Our customers who solder dies and diodes onto lead frames keep finding voids under the chips. They want a vacuum reflow soldering oven that stands in their line and works under nitrogen. Plan on 40 a year. Strips are 130 mm wide, 275 mm long and up to 8 mm tall with their parts. They come and go at 900 ± 20 mm above the floor, one port at each end. Some customers load strips in batches by hand instead. A batch should last ten minutes, and changing it mustn't stop the line.

We need 50 strips an hour, solder temperatures up to 360 °C, and 10 mbar reached within 15 s and held for 20 s while the solder is molten. Strips must leave below 100 °C. Closed up for running, the whole thing gets 4.1 m along the line and 2.8 m of depth, screen and keyboard included. The floor allows 1,500 kg. Customers give us 380 V three-phase fused at 40 A, air at 6 bar, nitrogen at 3 bar and cooling water. Flux has to be cleaned out weekly from the front, with the neighbouring machines in place. Openings must meet ISO 13857 for reach. Operators will lean on the keyboard, so allow 100 N there.

We'd like to sell it at about €180,000, which leaves roughly €85,000 for parts and labour. We're an ordinary machine builder: turning, milling, welding, sheet metal, sawing and painting in house, with suppliers nearby for castings, forgings, mouldings, grinding, plating and circuit boards. Buy whatever is a catalogue item.

**Design reasoning**

**Seventy-two seconds a strip**

Fifty strips an hour is one every 72 s. The vacuum step sets the pace: lid down 1.5 s, pumping about 10 s, holding 20 s, refilling chamber and trap, 23 l at 75 l/min, 18 s, lid up 1.5 s. That is 51 s. Moving the work, the beams' return and the gates take about 6 s more, which leaves some 15 s to finish melting.

**A row of stations, not one big chamber**

One chamber could heat, evacuate and cool a whole batch. Three preheats, one vacuum step and two cooling steps of 72 s make 432 s, so it would have to hold six strips. Air presses on one strip's lid with 0.332 × 0.354 m × 101 kPa = 12 kN; six times the area means about 72 kN, and every strip waits for the slowest.

I choose eight stations: load, three preheats, vacuum, two coolers, unload. The lid's flange reaches 176 mm from its station's middle and the next plate 150 mm from its own. A pitch of 340 mm leaves 14 mm between them. Two more stations would bring the length from 3,664 to 4,344 mm, over the 4.1 m allowed.

**Carrying work past a lid that must close**

Each strip rides on a flat carrier. A belt would run through the lid's seal. A pushed row of carriers would touch end to end, with no gap for the lid. A walking beam avoids both. Two beams close on the carriers from front and rear, lift 15 mm, move one pitch, set down and part by 50 mm each. Parted, the finger tips stand 202.5 mm from the centreline and the lid's flange ends at 187 mm, so it passes with 15.5 mm to spare.

One servo and a 16 × 10 ball screw move all carriers along the line, which costs less than a drive at each station. The beams are 430 stainless: it grows about three fifths as much as 304. One post pins each beam, and the other, 1,280 mm away, lets it slide by about 4 mm either way.

**Heat by contact**

Hot gas carries little heat at 10 mbar, so the work lies on plates. The carriers are 8 mm graphite, 290 × 324 mm, and overhang the 300 mm plates by 12 mm front and rear, where the fingers take them. The four hot plates are nickel-plated copper, 20 mm thick, with five 600 W cartridges each; 6061 aluminium would soften at 400 °C. Their screws stand in slots that point to the middle. At 150 mm out, copper grows 150 × 17e-6 × 380 = 1.0 mm, and the slots give 1.25 mm.

Each plate draws 3,000 / 230 = 13 A. Four plates on three phases make two pairs; lamps and drives take the third phase. The worst phase carries two plates and the pump, 28.6 A.

**The vacuum station**

Chamber and trap hold about 23 l. A 40 m³/h pump moves 11 l/s, so 10 mbar takes 23 / 11 × ln(101) = 9.6 s before losses in the pipe.

Milling the lid from solid would start with 352 × 374 × 190 mm of stainless, nearly 200 kg. The price rules that out. I weld it from laser-cut flanges and two bent 6 mm walls, machine the sealing faces afterwards, and screw on a 25 mm top. As a clamped strip 158 mm high, the wall sees 0.5 × 0.101 × 158² / 6² = 35 MPa. The 5.33 mm FKM cord sits in a dovetail 4.2 mm deep, squeezed by 21%. Water runs under it through the base.

The lid weighs under 50 kg. Its 50 mm air cylinder pulls up with 1,649 mm² × 0.6 MPa = 990 N, and a rod lock holds it if the air fails.

**Keeping air out**

Sheet-steel tunnel walls in 304 enclose the six stations between load and unload. The end gates follow the outline of carrier, fingers and beams, and shutters close them once the beams have parted. Behind each gate a pipe blows nitrogen across the opening. Beam posts pass the deck through slots with silicone lips.

**Strips from the ends, batches from behind**

Magazines in line would stand where the strips arrive, so they go behind the end stations, reached by shuttles with a 760 mm stroke. Ten slots last 12 minutes at this rate. The slot pitch is 25 mm: 8 for the carrier, 7 to lift it out, 10 for the parts. Each lift has its own hood and safety zone, so its magazine can be changed while the line runs.

At the ports a rubber pad presses on the strip's rim and draws it along in strokes of 150 mm.

**Frame and skin for forty a year**

Forty machines don't repay press tools or castings. The frame is welded from 50 × 50 × 3 tube, the skin laser-cut and bent from 1.5 mm steel, then powder coated. Bends and flanges give the stiffness. Roof, band and tunnel walls have round holes at one place along their length and slots elsewhere, to take up tolerance. Rail seats are machined after welding. Carriages, forks and magazine sides are milled aluminium.

The 12 mm aluminium deck is held by shoulder screws in slots, because it grows more than the steel frame. Even with the whole 1,500 kg on them, six castors carry 250 kg each on average; four would leave the base rails unsupported over 2.8 m.

Pump, valves, rails, ball screws, cylinders, heaters, lamps, glass, castors and controls are bought, all but one driver board.

**Order of assembly**

1. Weld and paint the frame, fit castors, pump and switchgear plates.
2. Align rails, screw and carriages; fit the trap.
3. Fit the deck with the chamber base, then the plates.
4. Add lid and bridge, tunnel, shuttles, beams and feeders.
5. Wire and pipe the inside.
6. Hang the skin, doors, hood and console.
7. Dock and wire the lifts, fit the rear panels, leak-test, test interlocks, map temperatures.

**Check against the brief**

- Strip height: 917.5 mm in and 916.5 mm out on the castors' wheels, within 880 to 920. Their levelling pads may raise that by only 2.5 mm; if levelling takes more, lower castors are needed.
- Strips 130 × 275 mm: met, the carrier's channel is 132 × 290 mm.
- Work 8 mm tall: met; the tightest place is the magazine, with 11 mm above the strip's seat.
- 50 an hour, 10 mbar in 15 s and 20 s of holding: the sums above allow all three; to be tested.
- 360 °C: heaters and plate are laid out for 400 °C; to be tested with a full carrier.
- Below 100 °C at the exit: to be tested.
- Batch of ten minutes: met at 12. Changing it while running: provided for; interlocks to be tested.
- Floor space: met, 3,664 × 2,486 mm closed up, of 4,100 × 2,800 mm.
- Mass: estimated at 1,100 kg dry; to be weighed.
- Supply: met, about 29 A of 40 A on the worst phase. Air, nitrogen and water have their inlets; the flows needed must be summed and agreed with the customers.
- Reach: met at the ports. Carriers and beams stay at least 148 mm from the 18 mm high slot in the door, where 120 is asked, but the feeder's pad works right behind that slot. So the mouth of each port's shroud, 140 mm in front of it, is 18 mm high too: from there to the feeder's nearest moving part it is 1,630 - 1,480 = 150 mm. A mouth of 56 mm would ask for 850. The strip itself still moves through the mouth, pushed by the feeder's 10 mm cylinder with 47 N at most; that risk must be assessed. The neighbours' conveyors have to hand over outside the mouth, to be tried on the first machine. The larger openings in the rear panels are still to be checked.
- Weekly cleaning: tunnel covers lift out under the hood. For the trap the whole front panel comes off, by two latches and a lock: its hatch is nutted from inside and begins at the trap's centreline, so half of the bowl would stay behind the sheet. The bowl, 170 mm across, then drops 160 mm and comes straight forward between posts 665 mm apart; to be tried. No switch watches this panel, and a beam carriage runs behind it. It needs an interlock, which isn't in the model yet. Until then the hood must be opened first and stay open, since its switch stops drives and air; the risk that someone takes the panel off with the hood shut must be assessed.
- 100 N on the keyboard: to be tested.
- Price: not costed; parts and labour must be summed against €85,000 before release. The welded lid, single index drive, air cylinders and bent sheet serve it.

Weak spots still open: about 4 l of air may enter in each cycle, an estimate to be tested. Customers must tell us how much oxygen they allow; above that, the gates must seal better. Empty carriers go back to the load side by hand, even when strips come from the line; customers who can't do that would need a return conveyor. The unload pad reaches only 15 mm into the carrier, so markedly shorter strips would need another feeder. The model lacks that other feeder.

design.py (build123d, millimetres) builds the pieces and their assembly, and ends with product, the parts list, where each made piece names the folder of its shop programs. Its other words: bodies: what moves as one, the first standing still; joins: how the copies of a body hold; joints: a tree, each at 0 in the pose drawn; stops: copies that meet at the end of a range; loops: pins that close a linkage; couples: gears, screws, belts and cables; followers: pushed along until they touch; order: each copy with the way it comes from, and how far; show: about six seconds of the product at work; bends: pressed aside as the other moves; yearly: how many are made in a year; spec: the ratings, loads, sizes and flows of such a product; drives: what moves each axis; tools: tool points with their payload; harnesses: wires and cables with their ends, holds and runs, cut to length. Part 1 of 14:

FILE: design.py
"""In-line vacuum reflow soldering oven: eight stations on a walking beam, with a magazine lift behind each end."""
import math

from build123d import *


# ---- Body
HALF, TOP, FRONT, BACK = 1430, 1600, -450, 510  # half the length; roof; front and rear faces
KNEE, SLOPE = 1022, 30  # where the front begins to lean, and how far
LEAN = math.tan(math.radians(SLOPE))
BROW = FRONT + (TOP - KNEE) * LEAN  # y of the top front edge
HEM, CREASE = 110, 225  # the skirt's lower and upper edges
BAY = HALF / 2
BAYS = [BAY * (k - 1.5) for k in range(4)]
SHEET, LIP = 1.5, 24  # covers' thickness; their return lips
LONG_BEND = 4  # inside radius of the bends that run the body's length
LONG_FLOAT = 1.5  # the screws of long pieces stand in slots, with so much more room each way

# ---- Frame, welded from square tube
TUBE, TUBE_WALL = 50, 3
FRAME_END, FRAME_FRONT, FRAME_BACK = HALF - SHEET, -415, 485
FRAME_FOOT, WAIST, EAVES = 118, 848, TOP - SHEET - TUBE  # underside; top of the front rail; underside of the roof rails
POST_X, FRONT_Y, BACK_Y = FRAME_END - TUBE / 2, FRAME_FRONT + TUBE / 2, FRAME_BACK - TUBE / 2
INNER_END, INNER_FRONT, INNER_BACK = FRAME_END - TUBE, FRAME_FRONT + TUBE, FRAME_BACK - TUBE
MIDDLE_Y, POSTS = (FRONT_Y + BACK_Y) / 2, (-BAY, 0, BAY)
DECK_UNDER, DECK = WAIST - TUBE, 810
LEDGE, LEDGE_WALL, LEDGE_LENGTH = 40, 4, 2840  # the angles under the deck
DECK_RAIL = (60, 40, 4)  # it lies flat, so that the beams' shafts rise under it
STRUT_FRONT, STRUT_KNEE, ROOF_RAIL_FRONT, HINGE_RAIL_FRONT = -390, 1005, -80, 12
STUB = STRUT_KNEE - WAIST - TUBE / 2 * math.tan(math.radians(SLOPE / 2))
STRUT = (EAVES - WAIST - STUB) / math.cos(math.radians(SLOPE))
MULLION, MULLION_WALL, MULLION_FOOT, MULLION_X = (60, 40), 3, 988, 29  # the angle that each pair of rear doors locks to
CASTOR_X, CASTOR_YS, CASTOR_PAD, CASTOR_STEM = 1388, (-371, 441), (80, 88, 15), (12, 14)
WHEEL, WHEEL_WIDTH, WHEEL_TRAIL, CASTOR_WIDTH = 63, 30, 35, 56
FLOOR_WIDTH, FLOOR_Z, FLOOR_RIM, TRAY_SHEET = 676, 122, 38, 3
FLOOR_XS = sorted(s * (TUBE / 2 + (FLOOR_WIDTH + 0.5) * k) for s in (-1, 1) for k in (0.5, 1.5))

# ---- Front: band, panels, hood
BAND_FRONT, BAND_BACK, BAND_ZS = -478, -410, (850, 926)
BAND_SCREW_XS = [650 * k for k in range(-2, 3)]
PANEL_WIDTH, PANEL_TOP, PANEL_TUCK = BAY - 3, 848, 32
LATCH_X, LATCH_Z, LATCH_PLATE, LATCH_LEVER, LATCH_CAM = 268, 743, (45, 110, 4), (28, 92, 8), 45
KEEPER, KEEPER_Z = (2 * LATCH_X + 40, 45, 3), 770  # the bars behind which the latches turn
LATCH_ABOVE, LATCH_PIN, LATCH_GRIP = 21, 70, FRAME_FRONT - FRONT + 0.2  # plate above, and its steady pin below, the spindle
PANEL_LOCK_Z, LOCK_BARREL, LOCK_HEAD, LOCK_PLUG, LOCK_GRIP, LOCK_CAM = 810, 19, 28, 13, 28, 55
PEG, PEG_Z, PEG_SUNK = (6, 24), 300, 6  # the dowels that carry panels and lower covers
PEG_X = (BAY - HALF + POST_X) / 2
HATCH_XS, HATCH_ZS, HATCH_LAP = (240, 570), (265, 600), 20
HOOD_HALF, HOOD_FOOT, HOOD_BACK, PILLAR_X = 1354, 929, -7, 1360
WINDOW, WINDOW_X, WINDOW_UP, WINDOW_R = (1236, 476), 678, 326, 45  # its middle: along x, and up the slope
PANE, PANE_LAP, SMALL_PANE = 5, 10, 4
HOOD_TUBE, HOOD_TUBE_WALL, RIB_X, RIB = 25, 2, 1346, 4
HOOD_TUBE_OFF, CLAMP_LENGTH, LINER = WINDOW[1] / 2 + 30.5, 1140, 2
HANDLE_X, HANDLE_Z, HANDLE = 675, 966, (870, 40, 30, 14)  # length, stand-off, height, thickness
HINGE_Y, HINGE_Z, HINGE_XS, HINGE_LENGTH, HINGE_LEAF = 0, 1590, (-1200, 0, 1200), 80, 3
HOOD_OPEN, HINGE_STOP, ROOF_FRONT = 70, 10, 9
SPRING_X, SPRING_HEAD, SPRING_FOOT, SPRING_LUG = 1332.5, (-144, 1428), (-281, 1019), 6  # gas springs' eyes
SPRING_TUBE, SPRING_ROD, SPRING_EYE = (22, 330), 10, (20, 10, 10.1)
SPRING_PIVOT, SPRING_BOSS, RIB_BOSS = (10, 12, 8, 13), (20, 34), 18  # shoulder screws; the bosses that reach out to the eyes from lug and rib
BUTTON_X, BUTTON_UPS, BUTTON_BEZEL, BUTTON_HOLE = -1395, [158 + 74 * k for k in range(5)], 37, 22.3
STOP_UP, STOP_HEAD, STOP_GUARD = 64, 40, 68

# ---- Ends
END_FACE, END_FRONT, END_BACK, END_TOP, END_SEAM, END_TUCK = 1490, STRUT_FRONT, 455, 1542, 803, 40
END_MIDDLE, END_PEG_Y, END_LOCK_Z = (END_FRONT + END_BACK) / 2, 409, 754
END_DOOR = (-250, 195), (832, 1512), 1190  # y, z, and where its front edge begins to lean
DOOR_WINDOW = (-192, 135), (975, 1455), 1185
END_WINDOW = (250, 412), (880, 1495)
WALL_OPENING = (-345, 428), (830, 1515), 1010
DOOR_LOCK = (-218, 1123)
DOOR_DEPTH, DOOR_GAP, PIVOT_IN, PIVOT_PIN, PIVOT_HOLE = 16, 2, 8, 4, 4.2  # end and rear doors
END_DOOR_OPEN, REAR_DOOR_OPEN, CORNER_DOOR_OPEN = 112.5, 133, 105
PORT_Y, PORT_Z, PORT, PORT_MOUTH, PORT_SLIT = -40, 919, (250, 86, 140), (154, 18), (8, 50)
STRIP_GUIDE, STRIP_GUIDE_XS, GUIDE_FOOT_XS, GUIDE_BAR, GUIDE_STEP = (137, 12), (-148, 100), (20, 80), (80, 15), 0.5  # the strip steps down at each joint
THROAT, THROAT_Z = (141, 18), 922.5  # the slot in the door behind each port; ISO 13857: up to 20 high at 120 or more from what moves
NICHE, NICHE_Z, NICHE_DEPTH = (456, 386), 495, 220
NICHE_LID_YS, NICHE_LID_ZS, NICHE_KNOB = (105, 205), (-170, 130), (118, -100)

# ---- Rear and roof
SILL_ZS, SILL_SLOT = (800, 985), (316, 809, 945)
REAR_PANEL_ZS, CONTROL_SEAM, SUPPLY_SEAM = (162, 774), 555, 362  # behind each lift the panel is in two parts
REAR_SCREW_ZS = [(220, 520, 600, 740), (220, 680), (220, 680), (220, 330, 400, 740)]  # in each bay
REAR_DOOR, REAR_DOOR_Z, REAR_DOOR_X, REAR_WINDOW = (351, 560), 1266, 177, (204, 460)
REAR_LOCK_X, REAR_LOCK_Z = 50, 1195  # left of the doors' meeting edges
REAR_STOP_X, REAR_STOP_Z = 860, 925  # an emergency stop beside each lift
ROOF_SCREW_XS = [740 * (k - 1.5) for k in range(4)]
COLLAR_X, COLLAR_Y, COLLAR, ROOF_VENT = 1288, 363, (200, 80), 140
TOWER_X, TOWER_Y, TOWER, TOWER_BASE, TOWER_LENS, TOWER_CAP = -1078, 367, 68, 138, 55, 8

# ---- Console
ARM_ROOT, ARM_ELBOW, ARM_HEAD = (-1535, -308), (-1700, -308), (-1788, -630)
ARM_PLATE, ARM_PLATE_ZS, ARM_SCREW_ZS = (60, 12), (895, 1005), (908, 990)
ARM_BOSS, ARM_WIDTH, ARM_BLEND, ARM_HIGH, ARM_SEAT_HIGH, ARM_SEATS = 48, 36, 12, 60, 56, (976, 1126, 1150)  # seats: the faces under the three friction washers
CONSOLE_BRACKET = 6
ARM_SWINGS = (-90, 64), (-160, 48), (-112, 76)
ARM_PIVOT, ARM_THREAD, PIVOT_HEAD, PIVOT_BORE = (25, 20), (20, 1.5, 13), (32, 5), 13  # hollow shoulder bolt
PIVOT_SPRING = (0.8, 1, 1.2)  # disc spring: thickness, height as fitted, and free
ARM_WELL, ARM_CAP, ARM_CHANNEL, ARM_CABLE_Z, ARM_INLET = 34, 4, (16, 6), 44, (18, -35)  # the cable's way
MONITOR, MONITOR_FRONT, MONITOR_Z, MONITOR_BEZEL = (492, 300, 38), -728, 1190, 10
VESA, VESA_Z, HEAD_PLATE = 100, 1181, (120, 8)  # VESA 100, M4
HANGER_WIDTH, HANGER_SHEET, HANGER_KNEE, HANGER_FOOT = 140, 8, 1026, (-768, -960)
TRAY_WIDTH, TRAY_Z, TRAY_YS, TRAY_NOSE, TRAY_PLATE = 488, 963, (-1008, -795), (-1046, 924), 4
KEYBOARD, KEYBOARD_AT = (362, 150, 11), (-1740, -885)
MOUSE, MOUSE_AT, MOUSE_PAD = (56, 96, 26), (-1974, -900), (82, 112, 1.5)

# ---- The line of stations
LINE_Y, PITCH, TRANSFER = PORT_Y, 340, 910
STATIONS = [PITCH * (k - 3.5) for k in range(8)]  # load, three preheats, vacuum, two coolers, unload
CHAMBER_X = STATIONS[4]
DECK_HALF, DECK_YS, DECK_WINDOW = 1370, (INNER_FRONT + 2, INNER_BACK - 2), ((-120, 150), (-135, 135))
DECK_SCREW_XS, DECK_SLOTS, DECK_GROWTH = [860 * (k - 1.5) for k in range(4)], ((14, 7), (8.2, DECK - DECK_UNDER)), 2.5  # slots: width and depth, for head and shoulder
DECK_NOTCH = (1336, 28)  # from, width: the deck goes in past the gas springs' bosses
CARRIER, CARRIER_PIN, CARRIER_CHANNEL, CARRIER_NOTCH, CARRIER_LEAD = (290, 324, 8), (100, 157), (132, 1), 7, (3, 12)
STRIP, CHANNEL_FLARE = 130, (4, 16)  # the lead frame's width; the channel opens by so much a side, over this length
PLATE, PLATE_THICK, PLATE_POSTS, PLATE_RECESS = 300, 20, [(-90, 0), (90, -120), (90, 120)], (11, 7)
SPACER, SHIELD = (6.6, 16, 24), (296, 1)
SHIELD_Z = TRANSFER - PLATE_THICK - SPACER[2] - SHIELD[1]
CARTRIDGE, CARTRIDGE_XS, LEAD_REBATE = (10, 270), [60 * k for k in range(-2, 3)], (22, 18)
SOCKET_NOTCHES = [(x - 14, x + 14) for x in CARTRIDGE_XS[:2] + CARTRIDGE_XS[4:]] + [(CARTRIDGE_XS[2] - 14, CARTRIDGE_XS[3] + 14)]  # the last takes in the thermocouple
THERMOCOUPLE, THERMOCOUPLE_GLAND, THERMOCOUPLE_TAIL = (3, 130), (6, 0.75), (17, 20)  # tail: its stand-out and drop
HEATER_BLOCK, HEATER_BLOCK_XS, HEATER_BLOCK_Y = (87, 20, 16), (-880, -420, -200), 135
EARTH_LUG = (-90, -11, 2)  # on each hot plate's back: x, z, and the room under the screw's head
COOLING_TUBE, COOLING_BEND, COOLING_PITCH, COOLING_YS, COOLING_TAIL = (7.94, 0.8), 24, 80, (-135, 100, 120), 32  # 5/16 inch copper tube
CHANNEL, WATER_PORT, CHANNEL_Z = 8, (13.16, 1.337), 12  # drillings in the chamber's base; G1/4 ports

# ---- Vacuum chamber
KF = {16: (30, 17.2, 20, 16), 25: (40, 26.2, 28, 24), 40: (55, 41.2, 44.5, 40)}  # ISO 2861: outside, recess, tube, bore
KF_RIM, KF_RECESS, KF_TAPER, KF_WEB = 3, 2.5, math.tan(math.radians(15)), 3.9
FEEDTHROUGH, GAUGE, KF_NECK = (25, 30, 45, 12), (16, 33, 85, 8), 28  # flange, body, length, socket
BASE, BASE_SCREWS, STUB_FACE = (360, 380, 30), (120, 158), 739
PUMP_PORT, FEED_PORTS, SMALL_PORTS = (70, 0), [(-80, 60), (-80, -60)], [(0, -105), (0, 105), (110, -105)]  # gauge, relief, refill
SEAL_LINE, SEAL_CORD, SEAL_GROOVE, SEAL_ENTRY = (332, 354, 22), 5.33, (9.6, 4.2, 60), 10  # dovetail: floor, depth, flanks; the hole where its cutter enters
STUB_COLLAR = 5  # all stubs but the pump's stand proud of the floor, so that flux drains to the trap only
LID_INSIDE, LID_R, LID_WALL, LID_FLANGE, LID_TOP, LID_STROKE = (312, 334, 190), 12, 6, (20, 16), 25, 120
LID_LINE, LID_SCREWS, TOP_SEAL, TOP_GROOVE = (*LID_INSIDE[:2], LID_R), (170, 110), 3, (3.5, 7.5, 2.3)  # groove: from and to, outside the wall's inner face; depth
LID_PORT, LID_COUPLE, LID_STUB, LID_ROD_X, LID_ROD = (0, 115), (-60, 125), 30, 85, (20, 240, 12, 16)  # rod: size, length, thread, its length
LID_RESERVE, BUSH_FLOAT = 5, 0.7  # the cylinder's stroke beyond the seat; the right bush follows the lid's growth so far each way
LID_CHANNEL_XS, LID_HEADER_Y = (45, 138), 149  # waterways in the lid's top
HOSE_GLAND, HOSE_GLAND_XS, HOSE_GLAND_Y = (16, 1.5), (CHAMBER_X - 50, CHAMBER_X + 10), 310  # where the deck grips the lid's hoses
LAMP, LAMP_YS, LAMP_DROP, LAMP_RAIL, LAMP_SLIT, REFLECTOR = (11, 227), (-90, -30, 30, 90), 12, (16, 230, 19), 4, (290, 310, 1)
PORTAL_X, PORTAL_THICK, BRIDGE_Z, BRIDGE_TOP, BRIDGE_FOOT = 135, 10, 1259, (280, 330, 16), 16
PORTAL_INNER, PORTAL_OUTER = [(288, 1085), (160, 1215)], (322, 1125)

# ---- Cylinders: bore, stroke, square, length, holes' pitch, their thread, rod, its stand-out, its thread and length (inside: negative)
LID_CYLINDER = (50, LID_STROKE + LID_RESERVE, 65, 280, 46.5, 8, 20, 37, 16, 32)  # ISO 15552
SMALL_CYLINDER = (25, 50, 39.5, 89, 26, 5, 10, 6, 8, 16)  # ISO 21287
SHUTTER_CYLINDER = (25, 100, 39.5, 139, 26, 5, 10, 6, 6, -14)  # ISO 21287
LIFT_CYLINDER = (50, 15, 65, 60, 46.5, 8, 16, 8, 10, -16)  # ISO 21287
CYLINDER_CAPS, PISTON, ROD_LOCK_PORT = (14, 30), 11, -40  # caps: compact, ISO 15552
BUSH_20, BUSH_16 = (20, 32, 42, 54, 8, 43, 5), (16, 28, 37, 48, 6, 38, 4)  # rod, body, length; oval flange, its thickness, holes, screws
BUSH_SLOT = [(LID_ROD_X + i * (BUSH_20[1] / 2 + BUSH_FLOAT), j * (BUSH_20[1] / 2 + 0.05), BUSH_20[1] / 2 - 1) for i, j in ((-1, -1), (1, -1), (1, 1), (-1, 1))]

# ---- Tunnel
TUNNEL_END, TUNNEL_HALF, TUNNEL_TOP, TUNNEL_SHEET, TUNNEL_SCREW_XS = 3 * PITCH, 280, 985, 2, (-980, -330, 380, 980)
GATE = [(149, 915), (149, 898), (195, 898), (195, 857), (273, 857), (273, 908), (224, 908), (224, 928), (167, 928), (167, 941)]  # half the opening: 3 to 5 round carrier, fingers and beam
GATE_HALF, GATE_TOP, GATE_SHELF, GATE_AXIS = 300, 1050, (50, 1066), 27
BLADE_HALF, BLADE_GAP, BLADE_LEAD = 284, 1.2, (6, 10)  # lead: how far its lower edge is bent out, and over what height
BLADE_GUIDE, BLADE_GROOVE, BLADE_GUIDE_AT, GUIDE_SCREWS = (8, 20, 150), (1, 3.5, 5.5), (279, 975), (13, 120)  # groove: from, to, depth; screws: from its edge, pitch
CURTAIN, CURTAIN_X, CURTAIN_Z, CURTAIN_JETS = (13, 2), 995, 966, (1.5, 20, 27)  # tube and wall; jets: size, pitch, number
GATE_LAP, GATE_PLAY, APRON, APRON_GAP, DUCT_ORIFICE = 4, 1.5, 190, 1, 12  # apron: its reach from the chamber's middle, and its gap round the lid
COVER_BOX, COVER_SHEET, COVER_GRIP = (20, 500, 25), 1, (120, 35, 20)  # box: short of the cover's ends, width, height
COVER_LENGTHS = ((TUNNEL_END + CHAMBER_X - APRON) / 2, TUNNEL_END - CHAMBER_X - APRON)  # two over the preheats, one over the coolers
GROMMET, GROMMET_Z, GAS_INLET_XS, DIFFUSER = (19, 25, 31, 3), 836, (-40, 400), (14, 45, 8)  # grommet: bore, hole, lips, their thickness
DUCT, DUCT_WALL, DUCT_BEND, DUCT_X, DUCT_ZS, DUCT_FLANGE = 50, 2, 100, 960, (925, 1380, 1594), (100, 64, 3)

# ---- Rails: width, height, hole, counterbore, its depth. Blocks: top, gap, width, length, holes along and across, thread, its depth
RAIL_20, BLOCK_20, RAIL_PITCH = (20, 17.5, 6, 9.5, 8.5), (30, 4.6, 44, 77.5, 36, 32, 5, 6), 60
RAIL_15, BLOCK_15 = (15, 15, 4.5, 7.5, 5.3), (28, 4.3, 34, 61.4, 26, 26, 4, 5)

# ---- Ball screw axes, along the screw from its shoulder
SCREW, SCREW_LEAD, SCREW_SPARE, JOURNAL, SCREW_END = 16, 10, 115, (12, 36), (10, 15)
NUT, NUT_FLANGE, NUT_HOLES, NUT_HOME, HOUSING = (28, 57), (48, 10, 40), 38, 59, (40, 52, 22)  # housing: length, width, below the axis
SUPPORT, SUPPORT_AXIS, SUPPORT_HOLES, STOP_RING = (70, 24, 36, 43), 25, 52, (20, 28, 31)  # support: width and height of ears and crown
CARRIAGE_OFF, CARRIAGE = 28, 15  # from the axis to the carriage plate; its thickness
MOTOR_FACE, MOTOR, MOTOR_LENGTHS, MOTOR_PILOT, MOTOR_HOLES, MOTOR_SHAFT = -95, 60, (100, 136), (50, 3), 70, (14, 30)
COUPLING, COUPLING_AT, BED = (40, 44), -60, 12
OVERTRAVEL, LIMIT_OUT = 5, 18  # from each working end to the stop ring; a limit sensor trips 2 before the ring

# ---- Walking beam
POST_XS, POST_SLOT, BEAM_Y, BEAM, BEAM_TOP = (-810, 470), 26, 210, (20, 40, 3), 901
LIFT, SPREAD = LIFT_CYLINDER[1], SMALL_CYLINDER[1]
BEAM_NOSE = 12  # at home the beams still fill the unload shutter's notches
BEAM_SLOT = (16, 8.1, 3)  # at the left post: the beam may grow or shrink by 4
FINGER, FINGER_TIP, FINGER_PIN = (20, 3), PLATE / 2 + 2.5, (3, 3)
BEARER_Y, BEARER_TOP, BEARER_XS, RAIL_PAD, INDEX_RAIL = 150, 578, (-960, FRAME_END), (30, 10), 430
INDEX_Y, BED_WIDTH = LINE_Y + 75, 100
CARRIAGE_Z = BEARER_TOP + RAIL_PAD[1] + BLOCK_20[0]
LIFT_Z = CARRIAGE_Z + CARRIAGE + LIFT_CYLINDER[3] + LIFT_CYLINDER[7]
UNIT_WIDTH, CARRIAGE_HALF, LIFT_HALF, LIFT_ROD_Y, LIFT_ROD = 100, 260, 284, 230, (16, 115, 10, 13)
TIE, TIE_YS, SPREAD_RAIL, SLIDE, BRACKET_Y, BRACKET = 20, (-185, -160), 115, (44, 20), 162, (72, 52, 60, 4)
SLIDE_TAIL, RACK, RACK_Z, RACK_SCREWS = 29, (10, 72, 15), -2, (46, 6)  # the rack on each slide: its pitch line; its screws' pitch and height
PINION, PINION_HUB, SYNC_SHAFT, SHAFT_BORE, SHAFT_BEARING, BEARING_SCREWS = 20, (16, 8), 10, 10.1, (10, 36, 25), 24  # module 1, 20 teeth
POST = (20, BEAM_TOP - BEAM[1] - (LIFT_Z + CARRIAGE + BLOCK_15[0] + SLIDE[1]), 12, 16)

# ---- Shuttles
SHUTTLE_STROKE, SHUTTLE_HOME, SHUTTLE_CAP, SHUTTLE_FEET = 760, -285, 25, (-300, 380)
BARREL, SLIDER = (40, 26), (35, 10, 60, 100, 70, 40, 5, 7)
SHUTTLE_ARM, TABLE, TABLE_POSTS = 10, (260, 290, 10), [(-45, 40), (45, 40), (0, -50)]
TABLE_PIN, TABLE_PIN_HOLE, TABLE_PIN_Y = (4, 8), 3.93, 110
TABLE_POST = TRANSFER - TABLE[2] - DECK - SLIDER[0] - SHUTTLE_ARM

# ---- Strip feeders: at each port a pad presses on the strip's edge rail, strokes, lifts and returns; from the end rail's top
FEED_STROKE, FEED_PARK, FEED_Z, FEED_CAP = 150, 26.5, 130, 25
FEED_BARREL, FEED_SLIDER = (18, 15), (23, 6, 28, 50, 30, 0, 4, 7)
FEED_BRACKET, FEED_BRACKET_XS, FEED_BRACKET_ZS, FEED_EAR = (40, 46, 4), (-235, 77), (110, 150), (30, 215)  # leg's width, foot, thickness; ear: width, top
FEED_TIE = (FEED_BRACKET_XS[0] + FEED_EAR[0] / 2, FEED_EAR[1] - 18)
PAD, PAD_STROKE, PAD_ROD, PAD_CYLINDER, PAD_AT = (5, 7), 15, 3, (10, 6, 20, 18), (40, 15)  # cylinder: thread, bore, below and above its seat; its place from the slider
PAD_HOLDER, PAD_SHELF = (3, 25), 960  # thickness, reach

# ---- Magazine lifts
STAND, STAND_Y, STAND_TOP, STAND_PANEL, HOOK_HOLE, HOOK_HOLE_X = 520, 1180, 555, 20, 16, 220
PULL, PULL_Y, PULL_Z = (120, 50), 110, 430
FOOT_X, FOOT_YS, FOOT_PLATE, FOOT = 193, (-200, 150), (130, 16), (110, 22, 16)  # foot: disc, its height, stem
COLUMN, COLUMN_BACK, COLUMN_TOP, CHEEK, COLUMN_FOOT = 330, 1050, 1168, (10, 48), (40, 100, 56)
SENSOR_RAIL, SENSOR_RAIL_ZS, SENSOR_BAR, SENSOR_BAR_ZS, SENSOR_SHELF = (12, 50), (1012, 1154), (492, 3), (852, 948), (504, 30, 885)
PANEL_TAB = (40, 25, 4)
STAND_BACK, STAND_BACK_ZS = 2, (245, 480)
CLEAT = (177, 46, 977)  # cable cleat on the sensor bar: x, width, top
DOCK_LINK, DOCK_WINDOWS, DOCK_SCREW_X, DOCK_HOLE = (200, 6), (20, 70), 80, 8.1
MAGAZINE_STROKE, MAGAZINE_RAIL, MAGAZINE_RAIL_X = 250, 340, 100
MAGAZINE, MAGAZINE_Z, MAGAZINE_SIDE, MAGAZINE_TOP = (308, 346, 292), 890, 16, 10
SLOTS, SLOT_PITCH, SLOT, FORK, FORK_PIN = 10, 25, (9, 19), (40, 100), (6, 20)
SLOT_ZS, NEST, PICK = [33 + SLOT_PITCH * k for k in range(SLOTS)], (330, 3), 7  # ledges; the nest in each; how far the table lifts a carrier out
MAGAZINE_Y = LINE_Y + SHUTTLE_STROKE
GUARD_YS, GUARD_TOP, GUARD_RIM, GUARD_SCREW_ZS = (BACK + 4, COLUMN_BACK - 4), 982, 28, (660, 940)  # the trough round each lift
LIFT_HOOD, LIFT_HOOD_SHEET, LIFT_HOOD_YS, LIFT_HOOD_OPEN = (360, 1203), 2, (BACK + 8, 988), 90  # width and top of the hood on it
LIFT_HOOD_PIVOT, LIFT_HOOD_GRIP, SIGHT_SLOT, LIFT_SENSOR_Z = (1012, 1040), (34, 240), (6, 130, 30), 965  # slots: width, length, pitch

# ---- Vacuum line
PUMP, PUMP_Y, PUMP_INLET, PUMP_EXHAUST, PUMP_FEET = (620, 240, 370), 290, -115, -38, ((-240, 120), (-84, 84))
PUMP_MOUNT, TRAY_BAR, TRAP_SHIM = (30, 30), (40, 10), (40, 2)  # mount: across, height
HOSE, HOSE_CREST, MIST_FILTER = 100, 51, (76, 70)
MAIN_VALVE, REFILL_VALVE = (40, 65, 64, 211, 13), (16, 40, 33, 139, 5)  # size, from the middle to each face, body, height, stroke
TRAP, TRAP_WALL, TRAP_ZS, TRAP_HEAD, TRAP_DIP = 127, 2, (400, 460, 700), 5, 235  # zs: floor, joint, top of the body
TRAP_FLANGE, TRAP_SCREWS, TRAP_SEAL, TRAP_GROOVE, TRAP_PLATE, TRAP_TIE = (170, 10), 155, (130, 3), 4, (150, 340, 6), (-56, 100)
BAFFLE_SLEEVE, SLEEVE_PORT, SLEEVE_PORT_ZS, BAFFLE_PLAY, BOWL_FLOOR = (51, 1.5), 25, (42, 72), 1.5, 6
BAFFLE_ZS, COIL, COIL_Z, COIL_TAIL = (530, 570, 610), (67.5, 12, 3), 482, 60  # coil: radius, pitch, turns

# ---- Cabinets behind the rear panels
BOX, BOX_XS, BOX_Y, BOX_TOP, BOX_SHEET = (520, 80), (-1025, -322.5, 1095), 273, 690, 3
RIVET_HOLE = 6
STAY, STAY_EAR, STAY_X, STAY_Z = (80, 4), (40, 14, 38), 215, 552  # the stay of both switchgear plates: width and thickness; ears: width, reach, height
DIN_RAIL, DIN_LENGTH = (35, 7.5, 27, 1), 480  # IEC 60715
FAN, FANS_AT = (204, 177, 24, 105), [(-150, 290), (-150, 290), (200, 630)]  # grille, cut-out, before and behind the panel
MAINS_PLATE, MAINS_X, POWER_PANEL_EDGE = (-168, -TUBE / 2), -90, -135  # the fixed plate for the supply; where the cabinet's cover ends on it
GLAND, GLAND_Z, ISOLATOR_Z = 32, 200, 680
SUPPLY_OPENING, SHUT_OFF_OPENING, METER_OPENING = ((-85, 272), (220, 300)), (25, 342), ((120, 280), (385, 505))  # for the hoses; its step up round the shut-off; at the flow meters
# Devices on the rails: width, height, depth, terminals a side
DEVICES = {"Power supply": (60, 100, 100, 4), "Safety relay": (90, 100, 115, 24), "Controller": (110, 100, 75, 20), "Signal module": (70, 100, 75, 14),
           "Thermocouple module": (45, 100, 75, 10), "Limit controller": (45, 100, 75, 10), "Main breaker": (53, 85, 73, 3), "Control breaker": (18, 85, 73, 1),
           "Contactor": (55, 114, 135, 4), "Zone breakers": (106, 85, 73, 6), "Pump starter": (45, 100, 135, 4), "Heater relay": (45, 100, 110, 2),
           "Terminal row": (252, 48, 47, 42), "Board carrier": (164, 76, 24, 0)}
# The rails of the control plate and of the power plate: y, where the first device stands, and the devices
DEVICE_ROWS = ([(360, -237.5, list(DEVICES)[:6]), (168, -232, ["Terminal row", "Board carrier"])],
               [(640, -106, ["Terminal row"]), (480, -120, ["Pump starter"] + ["Heater relay"] * 5), (285, -130, list(DEVICES)[6:10])])
WIRE_DUCT, WIRE_SLOTS, WIRE_DUCT_X, WIRE_DUCT_YS, WIRE_Z = (400, 30, 60), (18, 24), 35, ((455, 265), (575, 385, 185)), 30  # slots: width, pitch
RISER_TIES, RISER_ABOVE, SUPPLY_TIE_YS = ((575, 325), (480, 260)), 60, (497, 340)  # a riser forks so far above a duct
SERVO_DRIVE, DRIVE_XS, COMPUTER, COMPUTER_X, DRIVE_Y = (40, 168, 170), (-65, -125, -185), (200, 170, 60), 90, 595
BOARD, BOARD_SEAT = (160, 72, 1.6), 15
BOARD_PLUGS = {"J1": (-70, 2), "J2": (-31, 12), "J3": (17, 7), "J4": (41, 4), "J5": (67, 3)}  # x along its upper edge, poles

# ---- Air, gas and water
FITTING = {4: (9, 14), 6: (11, 16), 8: (14, 18)}  # push-in fitting for a hose of this size: across, length
SERVICE_UNIT, SERVICE_UNIT_AT = (40, 4, 36), (100, 275)  # a module's size, their number, their axis off the plate
ISLAND, ISLAND_ROWS, ISLAND_PITCH, ISLAND_BUS, ISLAND_EAR, ISLAND_AT = (70, 36, 56), (10, 26), 13, (22, 40), 10, (-30, 420)
# The hoses of each valve, and the number of sensor inputs
FRAME_VALVES, CARRIAGE_VALVES = ((6, 4, 4, 6, 4, 4, 6, 4, 4, 4), 16), ((4, 4, 6, 6), 4)
CHAIN, CHAIN_INSIDE, CHAIN_R, CHAIN_PITCH, CHAIN_LINKS, CHAIN_END = (48, 23), (37, 18), 48, 31, 7, 30
CHAIN_X, CHAIN_Y, CHAIN_TRAY = POST_XS[1] + 20, 40, 3
LOOM_ARM, LOOM_SHEET = (142, 135), 2  # where the carriage's loom is tied, from its island's corner
SUPPLY_REACH, GAS_UNIT_AT, GAS_MANIFOLD, FLOW_METER, FLOW_METER_XS = 150, (-45, 275), (110, 30), (28, 110), [-75 - 29 * k for k in range(5)]  # manifold: y and z
WATER_UNIT_AT, WATER_LEGS, EXHAUST_AT, EXHAUST_HOSE = (-130, 240), 20, (-212, 270), (33, 25)
EXHAUST_BORE, EXHAUST_TAIL, EXHAUST_THREAD = 22, 45, (30, 1)

# ---- Sensors and cable ways
# Barrel sensors: thread, length, and the seat of the lock nut behind the face
GUARD_SENSOR, DOOR_SENSOR, LIMIT_SENSOR, CARRIER_SENSOR = (12, 76, 66), (12, 45, 24.5), (8, 40, 14), (18, 50, 25)
SENSING_GAP, SENSOR_TAB, HOOD_SENSOR_Z, END_SENSOR_Y = 2, (50, 26, 4), 955, -215
DOOR_SENSOR_XS, DOOR_SENSOR_Z = (-20, 15), 1490  # from the doors' meeting edges: locking and plain leaf
FLAG, FLAG_ZS, FLAG_LEAN = 36, (-12, 10, 46), 9  # width; tip, bend and top, from the sensor's axis
LIGHT_GRID, GRID_X, GRID_Z, GRID_SCREWS = (28, 150, 15), SILL_SLOT[0] / 2 + 16, 881, 120
STATION_SENSOR, SLOT_SENSOR_X, SENSOR_NOTCH, DOOR_LAP = (125, 156), 55, 26, 12
CABLE_TRAY, CABLE_TRAY_Z, TRAY_DROPS, TRAY_DROP = (100, 28, 20), 718, (-1230, -900, -330, 120, 790, 965, 1290), (130, 76)  # width, rear and front walls
DRIVE_DROP = 70  # the opening over the drives is so much longer at each end
TRAY_TIES, (SIGNAL_LANE, AIR_LANE, DRIVE_LANE, POWER_LANE) = (-1090, -720, -480, -150, 250, 430, 660, 1120), (346 + 23 * k for k in range(4))
BUSH, END_BUSH_X, GATE_BUSH_X, WATER_BUSH_Y = (24, 30, 36), 1340, 1010, 215  # bush: bore, body, collar
SHUTTLE_HOSE_X, DECK_TIES, EDGE_LANE = -80, (-170, 30, 250), 1352
SLOT_SEAL, POST_NECK = (10, 1.5, 1), (12, 8, 46)  # seal: lap, thickness, slit; neck: size, and from where to where
LIFT_CABLE_X, STAND_HOLE = 30, (16, 1140)  # from the lift's middle; the hole in its top, and its y

# ---- Ways, places and the features that pieces share
UP, DOWN, LEFT, RIGHT, FORE, AFT = (0, 0, 1), (0, 0, -1), (-1, 0, 0), (1, 0, 0), (0, -1, 0), (0, 1, 0)
SIDES = (-1, 1)
CUT = Mode.SUBTRACT
HALF_TURN = Rot(0, 0, 180)
CAP, BUTTON, GRUB = "ISO4762", "ISO7380", "ISO4026"
COARSE = {3: 0.5, 4: 0.7, 5: 0.8, 6: 1, 8: 1.25, 10: 1.5, 12: 1.75, 16: 2, 20: 2.5}
FINE_DRILL = ARM_THREAD[0] - ARM_THREAD[1]
CLEARANCE = {3: 3.4, 4: 4.5, 5: 5.5, 6: 6.6, 8: 9, 10: 11}
CAP_HEAD = {3: (5.5, 2.5), 4: (7, 3), 5: (8.5, 4), 6: (10, 5), 8: (13, 6), 10: (16, 8)}  # across, key
BUTTON_HEAD = {4: (7.6, 2.5), 5: (9.5, 3), 6: (10.5, 4), 8: (14, 5)}
SLIDING_SCREW = {3: (4, 7, 1.8, 4.5), 6: (8, 13, 3.1, 9)}  # DIN 923: shoulder, head, its height, length of thread
CONE_PIN = (6, 1.4, 0.5, 4.5)  # across at foot and tip; height of the land, and in all
TAP_LEAD = 4  # pitches under a screw's tip, in a blind hole
CLINCH_HOLE = 6.4  # M5 self-clinching nut
RJ45 = (12, 7, 13)
AT = {}  # piece: where its copies stand
SCREWS = {}  # piece: standard, thread, length


def both(size, about=0):
    return about - size, about + size


def grid(xs, ys, zs):
    """All points with these coordinates; each is one number or several."""
    xs, ys, zs = ([v] if isinstance(v, (int, float)) else v for v in (xs, ys, zs))
    return [(x, y, z) for x in xs for y in ys for z in zs]


def spots(xs, ys, zs, way=UP, x_dir=None):
    """Places on a grid, their z along way."""
    return [Location(Plane(p, x_dir or (AFT if way[0] else RIGHT), way)) for p in grid(xs, ys, zs)]


def within(frames, places):
    return [frame * place for frame in frames for place in places]


def at_ends(x, ys, zs, way=1, x_dir=None):
    """Places at the left and the right end, their z outward (way 1) or inward (-1)."""
    return [p for s in SIDES for p in spots(s * x, ys, zs, (s * way, 0, 0), x_dir)]


def ring(across, count, z=0, start=45, way=UP):
    turns = [math.radians(start + 360 * k / count) for k in range(count)]
    return [spots(across / 2 * math.cos(a), across / 2 * math.sin(a), z, way)[0] for a in turns]


def screws(name, standard, d, length, places):
    SCREWS[name], AT[name] = (standard, d, length), places


def copies(name, piece):
    return [place * piece for place in AT[name]]


def block(xs, ys, zs, mode=Mode.ADD):
    with Locations(tuple(sum(span) / 2 for span in (xs, ys, zs))):
        Box(*(abs(b - a) for a, b in (xs, ys, zs)), mode=mode)


def rod(d, span, places=(Location(),), mode=Mode.ADD):
    """Cylinders along the z of each place."""
    with Locations(*[place * Pos(0, 0, sum(span) / 2) for place in places]):
        Cylinder(d / 2, abs(span[1] - span[0]), mode=mode)


def bore(d, span, places=(Location(),)):
    rod(d, span, places, CUT)


def rect(us, vs, r=0):
    return [(us[0], vs[0], r), (us[1], vs[0], r), (us[1], vs[1], r), (us[0], vs[1], r)]


def angle_section(wide, high, wall):
    return [(0, 0), (wide, 0), (wide, wall), (wall, wall), (wall, high), (0, high)]


def prism(plane, corners, span, mode=Mode.ADD):
    """An outline of (u, v) or (u, v, radius), extruded over span; on Plane.XZ the span is in y."""
    start, end = sorted(-v for v in span) if plane == Plane.XZ else sorted(span)
    with BuildSketch(plane.offset(start)) as sketch:
        Polygon(*[c[:2] for c in corners], align=None)
        for r in sorted({c[2] for c in corners if c[2:] and c[2]}):
            fillet([v for v in sketch.vertices() if any(c[2:] == (r,) and math.dist((v.X, v.Y), c[:2]) < 0.001 for c in corners)], r)
    extrude(sketch.sketch, amount=end - start, dir=plane.z_dir, mode=mode)


def hexagon(flats, span, mode=Mode.ADD):
    with BuildSketch(Plane.XY.offset(span[0])) as sketch:
        RegularPolygon(flats / 2, 6, major_radius=False)
    extrude(sketch.sketch, amount=span[1] - span[0], mode=mode)


def turned(profile, place=Location(), mode=Mode.ADD):
    """A profile of (radius, z), revolved about the z of place."""
    with BuildSketch(Plane(place * Plane.XZ.location)) as sketch:
        Polygon(*profile, align=None)
    revolve(sketch.sketch, place.z_axis, mode=mode)


def swerve(a, b, c):
    """How far a path turns to the left at b, in radians."""
    u, v = (b[0] - a[0], b[1] - a[1]), (c[0] - b[0], c[1] - b[1])
    return math.atan2(u[0] * v[1] - u[1] * v[0], u[0] * v[0] + u[1] * v[1])


def inset(path, by, closed=True):
    """The path moved to its left."""
    lefts = [Vector(a[1] - b[1], b[0] - a[0]).normalized() for a, b in zip(path, path[1:] + path[:closed])]
    pairs = zip(lefts[-1:] + lefts, lefts) if closed else zip(lefts[:1] + lefts, lefts + lefts[-1:])
    return [tuple(Vector(*p[:2]) + (m + n) * (by / (1 + m.dot(n))))[:2] for p, (m, n) in zip(path, pairs)]


def rounded(path, r):
    return [(*p[:2], r) for p in path]


def fold(plane, path, span, t=SHEET, r=None):
    """Sheet bent along path, its metal to the left of it (t < 0: to the right); the inside radius is one thickness, or r."""
    r = r or abs(t)
    near, far = list(path), inset(path, t, closed=False)
    for k in range(1, len(path) - 1):
        outside = swerve(*path[k - 1:k + 2]) * t > 0
        near[k], far[k] = (*near[k], r + abs(t) * outside), (*far[k], r + abs(t) * (not outside))
    prism(plane, near + far[::-1], span)


def flanges(plane, outline, depths, lips=(), t=SHEET):
    """A flange behind the plane on each edge of a face that lies left of its outline; the edges numbered in lips get a return."""
    for k, depth in enumerate(depths):
        before, a, b, after = (outline[(k + i) % len(outline)][:2] for i in (-1, 0, 1, 2))
        start, end = (min(max(2 * t * math.tan(swerve(*corner) / 2) + t / 2, 0.2), 2 * t) for corner in ((before, a, b), (a, b, after)))
        a, b = plane.from_local_coords(a), plane.from_local_coords(b)
        across = Plane(a, plane.z_dir.cross(b - a), b - a)
        fold(across, [(2 * t + 0.5, 0), (0, 0), (0, -depth + 2 * t * (k in lips))], (start, (b - a).length - end), t)
        if k in lips:
            fold(across, [(0, -depth / 2), (0, -depth), (LIP, -depth)], (LIP + t, (b - a).length - LIP - t), t)


def pan(plane, outline, depths, lips=(), t=SHEET):
    """A sheet whose outer face lies on the plane, flanged all round, with reliefs at the corners; the outline runs anticlockwise."""
    prism(plane, inset(outline, 2 * t), (-t, 0))
    flanges(plane, outline, depths, lips, t)


def tube(length, size=TUBE, wall=TUBE_WALL, mitres=(0, 0)):
    """Square tube along x, about its middle; a mitre moves its end by tan(angle) x z."""
    span = both(length / 2 + size * any(mitres))
    prism(Plane.YZ, rect(both(size / 2), both(size / 2), wall + 1), span)
    prism(Plane.YZ, rect(both(size / 2 - wall), both(size / 2 - wall), 1), span, CUT)
    if any(mitres):
        a, b = (size * math.tan(math.radians(m)) for m in mitres)
        prism(Plane.XZ, [(-length / 2 - a, -size), (length / 2 - b, -size), (length / 2 + b, size), (-length / 2 + a, size)], both(size), Mode.INTERSECT)


def fittings(hose, mouths, deep=0):
    """Push-in fittings with their release collars; the passage goes on so deep into the unit."""
    across, length = FITTING[hose]
    rod(across, (-length, -3), mouths)
    rod(across - 2, (-3, 0), mouths)
    bore(hose - 1.5, (-length - deep, 0), mouths)


def sockets(size, mouths):
    """Round connectors M8 or M12, IEC 61076-2."""
    rod(size + 2, (-4, 0), mouths)
    bore(size - 1, (-9, 0), mouths)
    rod(size - 4, (-9, -0.5), mouths)


def jacks(size, mouths):
    """Oblong sockets: width, height and depth."""
    with Locations(*mouths):
        Box(*size[:2], 2 * size[2], mode=CUT)


def pipe_along(path, radius, d, wall=None):
    """Tube, or rod, bent along a path."""
    with BuildLine() as line:
        FilletPolyline(*path, radius=radius)
    with BuildSketch(Plane(path[0], z_dir=Vector(path[1]) - Vector(path[0]))) as sketch:
        Circle(d / 2)
        if wall:
            Circle(d / 2 - wall, mode=CUT)
    sweep(sketch.sketch, line.wire())


def slot(plane, a, b, wide, span):
    """A slot from a to b, cut over a span along the plane's z."""
    with BuildSketch(plane.offset(span[0])) as sketch:
        SlotCenterPoint((Vector(a) + Vector(b)) / 2, b, wide)
    extrude(sketch.sketch, amount=span[1] - span[0], dir=plane.z_dir, mode=CUT)


def meeting(part, piece, other, reach):
    """The places of other's copies that reach into any copy of piece, in the piece's own coordinates."""
    box, found = part.part.bounding_box(), {}
    for place in within([seat.inverse() for seat in AT[piece]], AT[other]):
        head, tip = place.position, (place * Pos(0, 0, -reach)).position
        if all(min(a, b) < high - 0.1 and max(a, b) > low + 0.1 for a, b, low, high in zip(head, tip, box.min, box.max)):
            found[tuple(round(v, 2) for v in head)] = place
    return list(found.values())


def own(piece, places):
    """Places of the machine, in the coordinates of a piece's first copy."""
    return within([AT[piece][0].inverse()], places)


def holes(part, piece, other, d, span):
    """A hole of size d for each copy of other, over span along that copy's axis."""
    bore(d, span, meeting(part, piece, other, -max(span, key=abs)))


def tapped(part, piece, *rows, past=2):
    """Tapped holes for these screws, so many pitches past their tips."""
    for row in rows:
        _, d, length = SCREWS[row]
        holes(part, piece, row, d, (-length - past * COARSE[d], 0))


def cleared(part, piece, *rows, sunk=False):
    """Clearance holes for these screws; sunk: counterbored for their heads."""
    for row in rows:
        _, d, length = SCREWS[row]
        places = meeting(part, piece, row, length)
        bore(CLEARANCE[d], (-length, 0), places)
        if sunk:
            bore(math.ceil(CAP_HEAD[d][0] + 1), (0, 2 * d), places)


def slotted(part, piece, row, fixed_x):
    """Clearance in a long, level piece: round holes at fixed_x locate it, and the other screws stand in slots along x."""
    _, d, length = SCREWS[row]
    for place in meeting(part, piece, row, length):
        x, y, z = place.position
        if abs(x - fixed_x) < d:
            bore(CLEARANCE[d], (-length, 0), [place])
        else:
            slot(Plane.XY, (x - LONG_FLOAT, y), (x + LONG_FLOAT, y), CLEARANCE[d], (z - length, z))


# ---- Places: frame
ACROSS, UPRIGHT = dict(x_dir=AFT), dict(way=FORE, x_dir=UP)
SLOPE_WAY, SLOPE_NORMAL = Vector(0, LEAN, 1).normalized(), Vector(0, -1, LEAN).normalized()
POST_FOOT = FRAME_FOOT + TUBE
AT["Base rail"] = [Pos(0, FRONT_Y, POST_FOOT - TUBE / 2) * HALF_TURN, Pos(0, BACK_Y, POST_FOOT - TUBE / 2)]
AT["Base cross rail"] = spots((-POST_X, 0, POST_X), MIDDLE_Y, POST_FOOT - TUBE / 2, **ACROSS)
AT["Front post"] = spots(POSTS, FRONT_Y, (POST_FOOT + DECK_UNDER) / 2, **UPRIGHT)
AT["Front corner post"] = spots(both(POST_X), FRONT_Y, (POST_FOOT + DECK_UNDER) / 2, **UPRIGHT)
AT["Rear post"] = spots(POSTS, BACK_Y, (POST_FOOT + EAVES) / 2, **UPRIGHT)
AT["Rear corner post"] = spots(both(POST_X), BACK_Y, (POST_FOOT + EAVES) / 2, **UPRIGHT)
AT["Front rail"] = spots(0, FRONT_Y, WAIST - TUBE / 2)
AT["End rail"] = spots(both(POST_X), MIDDLE_Y, WAIST - TUBE / 2, **ACROSS)
AT["Deck ledge"] = spots(0, INNER_FRONT, DECK_UNDER, DOWN, LEFT) + spots(0, INNER_BACK, DECK_UNDER, DOWN)
AT["Deck rail"] = spots(0, MIDDLE_Y, DECK_UNDER - DECK_RAIL[1] / 2, **ACROSS)
AT["Strut stub"] = spots(both(POST_X), STRUT_FRONT + TUBE / 2, WAIST + STUB / 2, **UPRIGHT)
AT["Strut"] = spots(both(POST_X), STRUT_FRONT + TUBE / 2 + SLOPE_WAY.Y * STRUT / 2, WAIST + STUB + SLOPE_WAY.Z * STRUT / 2, SLOPE_NORMAL, SLOPE_WAY)
AT["Roof back rail"] = spots(0, BACK_Y, EAVES + TUBE / 2)
AT["Roof end rail"] = spots(both(POST_X), (ROOF_RAIL_FRONT + INNER_BACK) / 2, EAVES + TUBE / 2, **ACROSS)
AT["Hinge rail"] = spots(0, HINGE_RAIL_FRONT + TUBE / 2, EAVES + TUBE / 2)
AT["Roof cross rail"] = spots(POSTS, (HINGE_RAIL_FRONT + TUBE + INNER_BACK) / 2, EAVES + TUBE / 2, **ACROSS)
AT["Mullion"] = spots([x + MULLION_X for x in BAYS], FRAME_BACK, MULLION_FOOT, x_dir=LEFT)
AT["Latch keeper"] = spots(BAYS, FRAME_FRONT, KEEPER_Z, FORE)
AT["Spring lug"] = at_ends(INNER_END - SPRING_LUG, *SPRING_FOOT)
AT["Console bracket"] = spots(-END_FACE + SHEET, STRUT_FRONT + TUBE, ARM_PLATE_ZS[0])
CASTORS, CASTOR_HIGH = spots((-CASTOR_X, 0, CASTOR_X), CASTOR_YS, 0), FRAME_FOOT - CASTOR_PAD[2]
AT["Castor pad"] = within(CASTORS, [Pos(0, 0, CASTOR_HIGH)])
AT["Castor body"] = AT["Castor wheel"] = CASTORS
AT["Floor pan"] = spots(FLOOR_XS[:2] + FLOOR_XS[3:], MIDDLE_Y, FLOOR_Z)
AT["Pump tray"] = spots(FLOOR_XS[2], MIDDLE_Y, FLOOR_Z)

# ---- Places: front
SLOPE_FACE = Plane((0, FRONT, KNEE), RIGHT, SLOPE_NORMAL)  # y runs up the slope
ON_SLOPE = [SLOPE_FACE.location]
AT["Band"] = AT["Band angle"] = spots(0, 0, BAND_ZS[0])
AT["Band cap"] = spots((-HALF, HALF - SHEET), 0, BAND_ZS[0])
screws("Band screw", BUTTON, 5, 10, spots(BAND_SCREW_XS, BAND_BACK + 10, WAIST + SHEET))
PANELS = spots(BAYS, FRONT, 0)
AT["Front panel"], AT["Hatch panel"] = PANELS[:2] + PANELS[3:], PANELS[2:3]
AT["Panel peg"] = spots([x for bay in BAYS for x in both(PEG_X, bay)], FRAME_FRONT + PEG_SUNK, PEG_Z, FORE)
AT["Hatch"] = spots(sum(HATCH_XS) / 2, FRONT + SHEET, sum(HATCH_ZS) / 2, AFT)
HATCH_HALF = [(b - a) / 2 + HATCH_LAP for a, b in (HATCH_XS, HATCH_ZS)]
AT["Hatch stud"] = within(AT["Hatch"], spots(both(HATCH_HALF[0] - 10), both(HATCH_HALF[1] - 10), -SHEET))
AT["Hatch nut"] = within(AT["Hatch stud"], [Pos(0, 0, 2 * SHEET)])
LATCHES = within(PANELS, spots(both(LATCH_X), 0, LATCH_Z, FORE, UP))  # x points along the cam
AT["Latch plate"] = AT["Latch lever"] = AT["Latch cam"] = LATCHES
AT["Hood"] = spots(0, FRONT, KNEE)
AT["Hood rib"] = spots((-RIB_X - RIB, RIB_X), FRONT, KNEE)
AT["Hood tube"] = within(ON_SLOPE, spots(0, both(HOOD_TUBE_OFF, WINDOW_UP), -SHEET - HOOD_TUBE / 2))
AT["Hood mullion"] = within(ON_SLOPE, spots(0, WINDOW_UP, -SHEET - HOOD_TUBE / 2, **ACROSS))
AT["Hood back tube"] = spots(0, -HINGE_RAIL_FRONT - HOOD_TUBE / 2, TOP - SHEET - HOOD_TUBE / 2)
WINDOWS = within(ON_SLOPE, spots(both(WINDOW_X), WINDOW_UP, -SHEET - PANE))
AT["Hood pane"] = WINDOWS
AT["Pane clamp"] = AT["Pane liner"] = within(WINDOWS, [turn * Pos(0, WINDOW[1] / 2, -LINER) for turn in (HALF_TURN, Location())])
screws("Pane clamp screw", BUTTON, 4, 8, within(AT["Pane clamp"], spots(both(330), HOOD_TUBE_OFF - WINDOW[1] / 2, PANE + LINER - HOOD_TUBE - SHEET, DOWN)))
AT["Hood handle"] = spots(both(HANDLE_X), FRONT, HANDLE_Z)
screws("Handle screw", BUTTON, 6, 16, within(AT["Hood handle"], spots(both((HANDLE[0] - HANDLE[3]) / 2), SHEET, 0, AFT)))
AT["Hood buffer"] = spots(both(1300), FRONT + 14, BAND_ZS[1])
HINGES = spots(HINGE_XS, HINGE_Y, HINGE_Z)
AT["Hinge fixed leaf"] = AT["Hinge moving leaf"] = HINGES
screws("Hinge rail screw", BUTTON, 6, 10, within(HINGES, spots(both(25), HINGE_RAIL_FRONT - HINGE_LEAF, -32, FORE)))
screws("Hinge hood screw", BUTTON, 5, 10, within(HINGES, spots(both(28), -HINGE_RAIL_FRONT - HOOD_TUBE / 2, TOP - SHEET - HOOD_TUBE - HINGE_LEAF - HINGE_Z, DOWN)))
SPRING_SHUT = math.dist(SPRING_HEAD, SPRING_FOOT)
HINGE_AT = Vector(0, HINGE_Y, HINGE_Z)
SPRING_OPEN = (HINGE_AT + (Vector(0, *SPRING_HEAD) - HINGE_AT).rotate(Axis.X, -HOOD_OPEN) - Vector(0, *SPRING_FOOT)).length
SPRING_WAY = tuple((Vector(0, *SPRING_FOOT) - Vector(0, *SPRING_HEAD)).normalized())
AT["Gas spring tube"] = AT["Gas spring rod"] = spots(both(SPRING_X), *SPRING_HEAD, SPRING_WAY)
AT["Spring head pivot"] = AT["Rib boss"] = at_ends(SPRING_X + SPRING_PIVOT[1] / 2, *SPRING_HEAD, way=-1)
AT["Spring boss"] = at_ends(INNER_END - SPRING_LUG, *SPRING_FOOT, way=-1)
AT["Spring foot pivot"] = within(AT["Spring boss"], [Pos(0, 0, SPRING_BOSS[1])])
AT["Control pillar"], AT["Plain pillar"] = spots(-FRAME_END, FRONT, KNEE), spots(PILLAR_X, FRONT, KNEE)
BUTTONS = within(ON_SLOPE, spots(BUTTON_X, BUTTON_UPS, 0))
AT["Button bezel"], AT["Grey button"], AT["Green button"], AT["Red button"] = BUTTONS, BUTTONS[::2], BUTTONS[1:2], BUTTONS[3:4]
STOP_SEATS = within(ON_SLOPE, spots(BUTTON_X, STOP_UP, 0)) + spots(both(REAR_STOP_X), BACK, REAR_STOP_Z, AFT, LEFT)
AT["Stop guard"] = STOP_SEATS[:1]
AT["Stop body"] = AT["Stop head"] = STOP_SEATS[:1] + within(STOP_SEATS[1:], [Pos(0, 0, -3)])
AT["Contact block"] = within(BUTTONS + STOP_SEATS, spots(0, 0, -SHEET, DOWN))


# ---- Places: ends
def leaning(ys, zs, knee):
    """An outline in y and z whose front edge leans with the hood above knee."""
    return [(ys[0], zs[0]), (ys[1], zs[0]), (ys[1], zs[1]), (ys[0] + (zs[1] - knee) * LEAN, zs[1]), (ys[0], knee)]


AT["Side wall"] = spots((-HALF, FRAME_END), 0, 0)
screws("Side wall screw", BUTTON, 5, 10, at_ends(HALF, (-280, 340), 816))
AT["Left end cover"] = AT["Left end door"] = spots(-END_FACE, 0, 0)
AT["Right end cover"] = AT["Right end door"] = spots(END_FACE, 0, 0)
DOORWAY = leaning((END_DOOR[0][0] - DOOR_GAP, END_DOOR[0][1] + 2 * DOOR_GAP), (END_DOOR[1][0] - 1, END_DOOR[1][1] + DOOR_GAP), END_DOOR[2] + 1)
AT["Door threshold"] = AT["Door lintel"] = spots(both(END_FACE - PIVOT_IN), 0, 0)
AT["Lock jamb"] = spots(both(END_FACE - (LOCK_GRIP + SHEET) / 2), 0, 0)
COVER_SCREWS = [(END_FRONT + 14, 880), *[(END_FRONT + 16 + (z - STRUT_KNEE) * LEAN, z) for z in (1130, 1440)], *[(END_BACK - 12, z) for z in (880, 1460)]]
screws("End cover screw", BUTTON, 5, 10, [p for s in SIDES for y, z in COVER_SCREWS for p in spots(s * (HALF + SHEET), y, z, (s, 0, 0))])
AT["End pane"] = AT["End door pane"] = spots((-END_FACE + SHEET, END_FACE - SHEET - SMALL_PANE), 0, 0)
PORTS = [Pos(-END_FACE, PORT_Y, PORT_Z) * HALF_TURN, Pos(END_FACE, PORT_Y, PORT_Z)]  # x points outward
AT["Port shroud"] = PORTS
AT["Port floor"], AT["Port plate"] = within(PORTS, [Pos(0, 0, -PORT[1] / 2)]), within(PORTS, [Pos(0, 0, PORT[1] / 2 - SHEET)])
GUIDE_FEET = [TRANSFER + CARRIER[2] - CARRIER_CHANNEL[1] - PORT_Z + PORT[1] / 2 - 2 * SHEET - s * GUIDE_STEP for s in SIDES]
PAD_REACHES = (PAD_STROKE - 2 * GUIDE_STEP, PAD_STROKE)  # from the raised pad to the bare guide
GUIDE_SEATS = within(AT["Port floor"], [Pos(0, 0, SHEET)])
AT["Entry guide foot"], AT["Guide foot"] = GUIDE_SEATS[:1], GUIDE_SEATS[1:]
AT["Strip guide"] = [seat * Pos(0, 0, high) for seat, high in zip(GUIDE_SEATS, GUIDE_FEET)]
screws("Guide foot screw", BUTTON, 5, 10, within(AT["Port floor"], spots(GUIDE_FOOT_XS, 0, 0, DOWN)))
LOWER_COVERS = [Pos(s * END_FACE, END_MIDDLE, 0) * Rot(0, 0, s * 90) for s in SIDES]
AT["Niche cover"], AT["Pump cover"] = LOWER_COVERS[:1], LOWER_COVERS[1:]
AT["Cover peg"] = at_ends(FRAME_END - PEG_SUNK, both(END_PEG_Y, END_MIDDLE), PEG_Z)
AT["Niche"] = within(AT["Niche cover"], [Pos(0, 0, NICHE_Z)])
AT["Niche lid"] = within(AT["Niche"], [Pos(-NICHE[0] / 2, 0, 0)])
AT["Niche knob"] = within(AT["Niche lid"], spots(SHEET, *NICHE_KNOB, RIGHT))
screws("Niche lid screw", BUTTON, 5, 8, within(AT["Niche lid"], spots(SHEET, NICHE_LID_YS[1] - 12, NICHE_LID_ZS[1] - 20, RIGHT)))
AT["Niche nut"] = within(AT["Niche knob"] + AT["Niche lid screw"], spots(0, 0, -2 * SHEET, DOWN))

# ---- Places: rear, roof, doors' pivots and locks
AT["Sill"] = spots(0, FRAME_BACK, SILL_ZS[0])
screws("Sill screw", BUTTON, 5, 10, spots((-POST_X, 0, POST_X), FRAME_BACK + SHEET, SILL_ZS[0] - 13, AFT) + spots((-POST_X, *POSTS, *BAYS, POST_X), FRAME_BACK + SHEET, SILL_ZS[1] + 13, AFT))
REAR_PANELS = spots(BAYS, FRAME_BACK, 0)
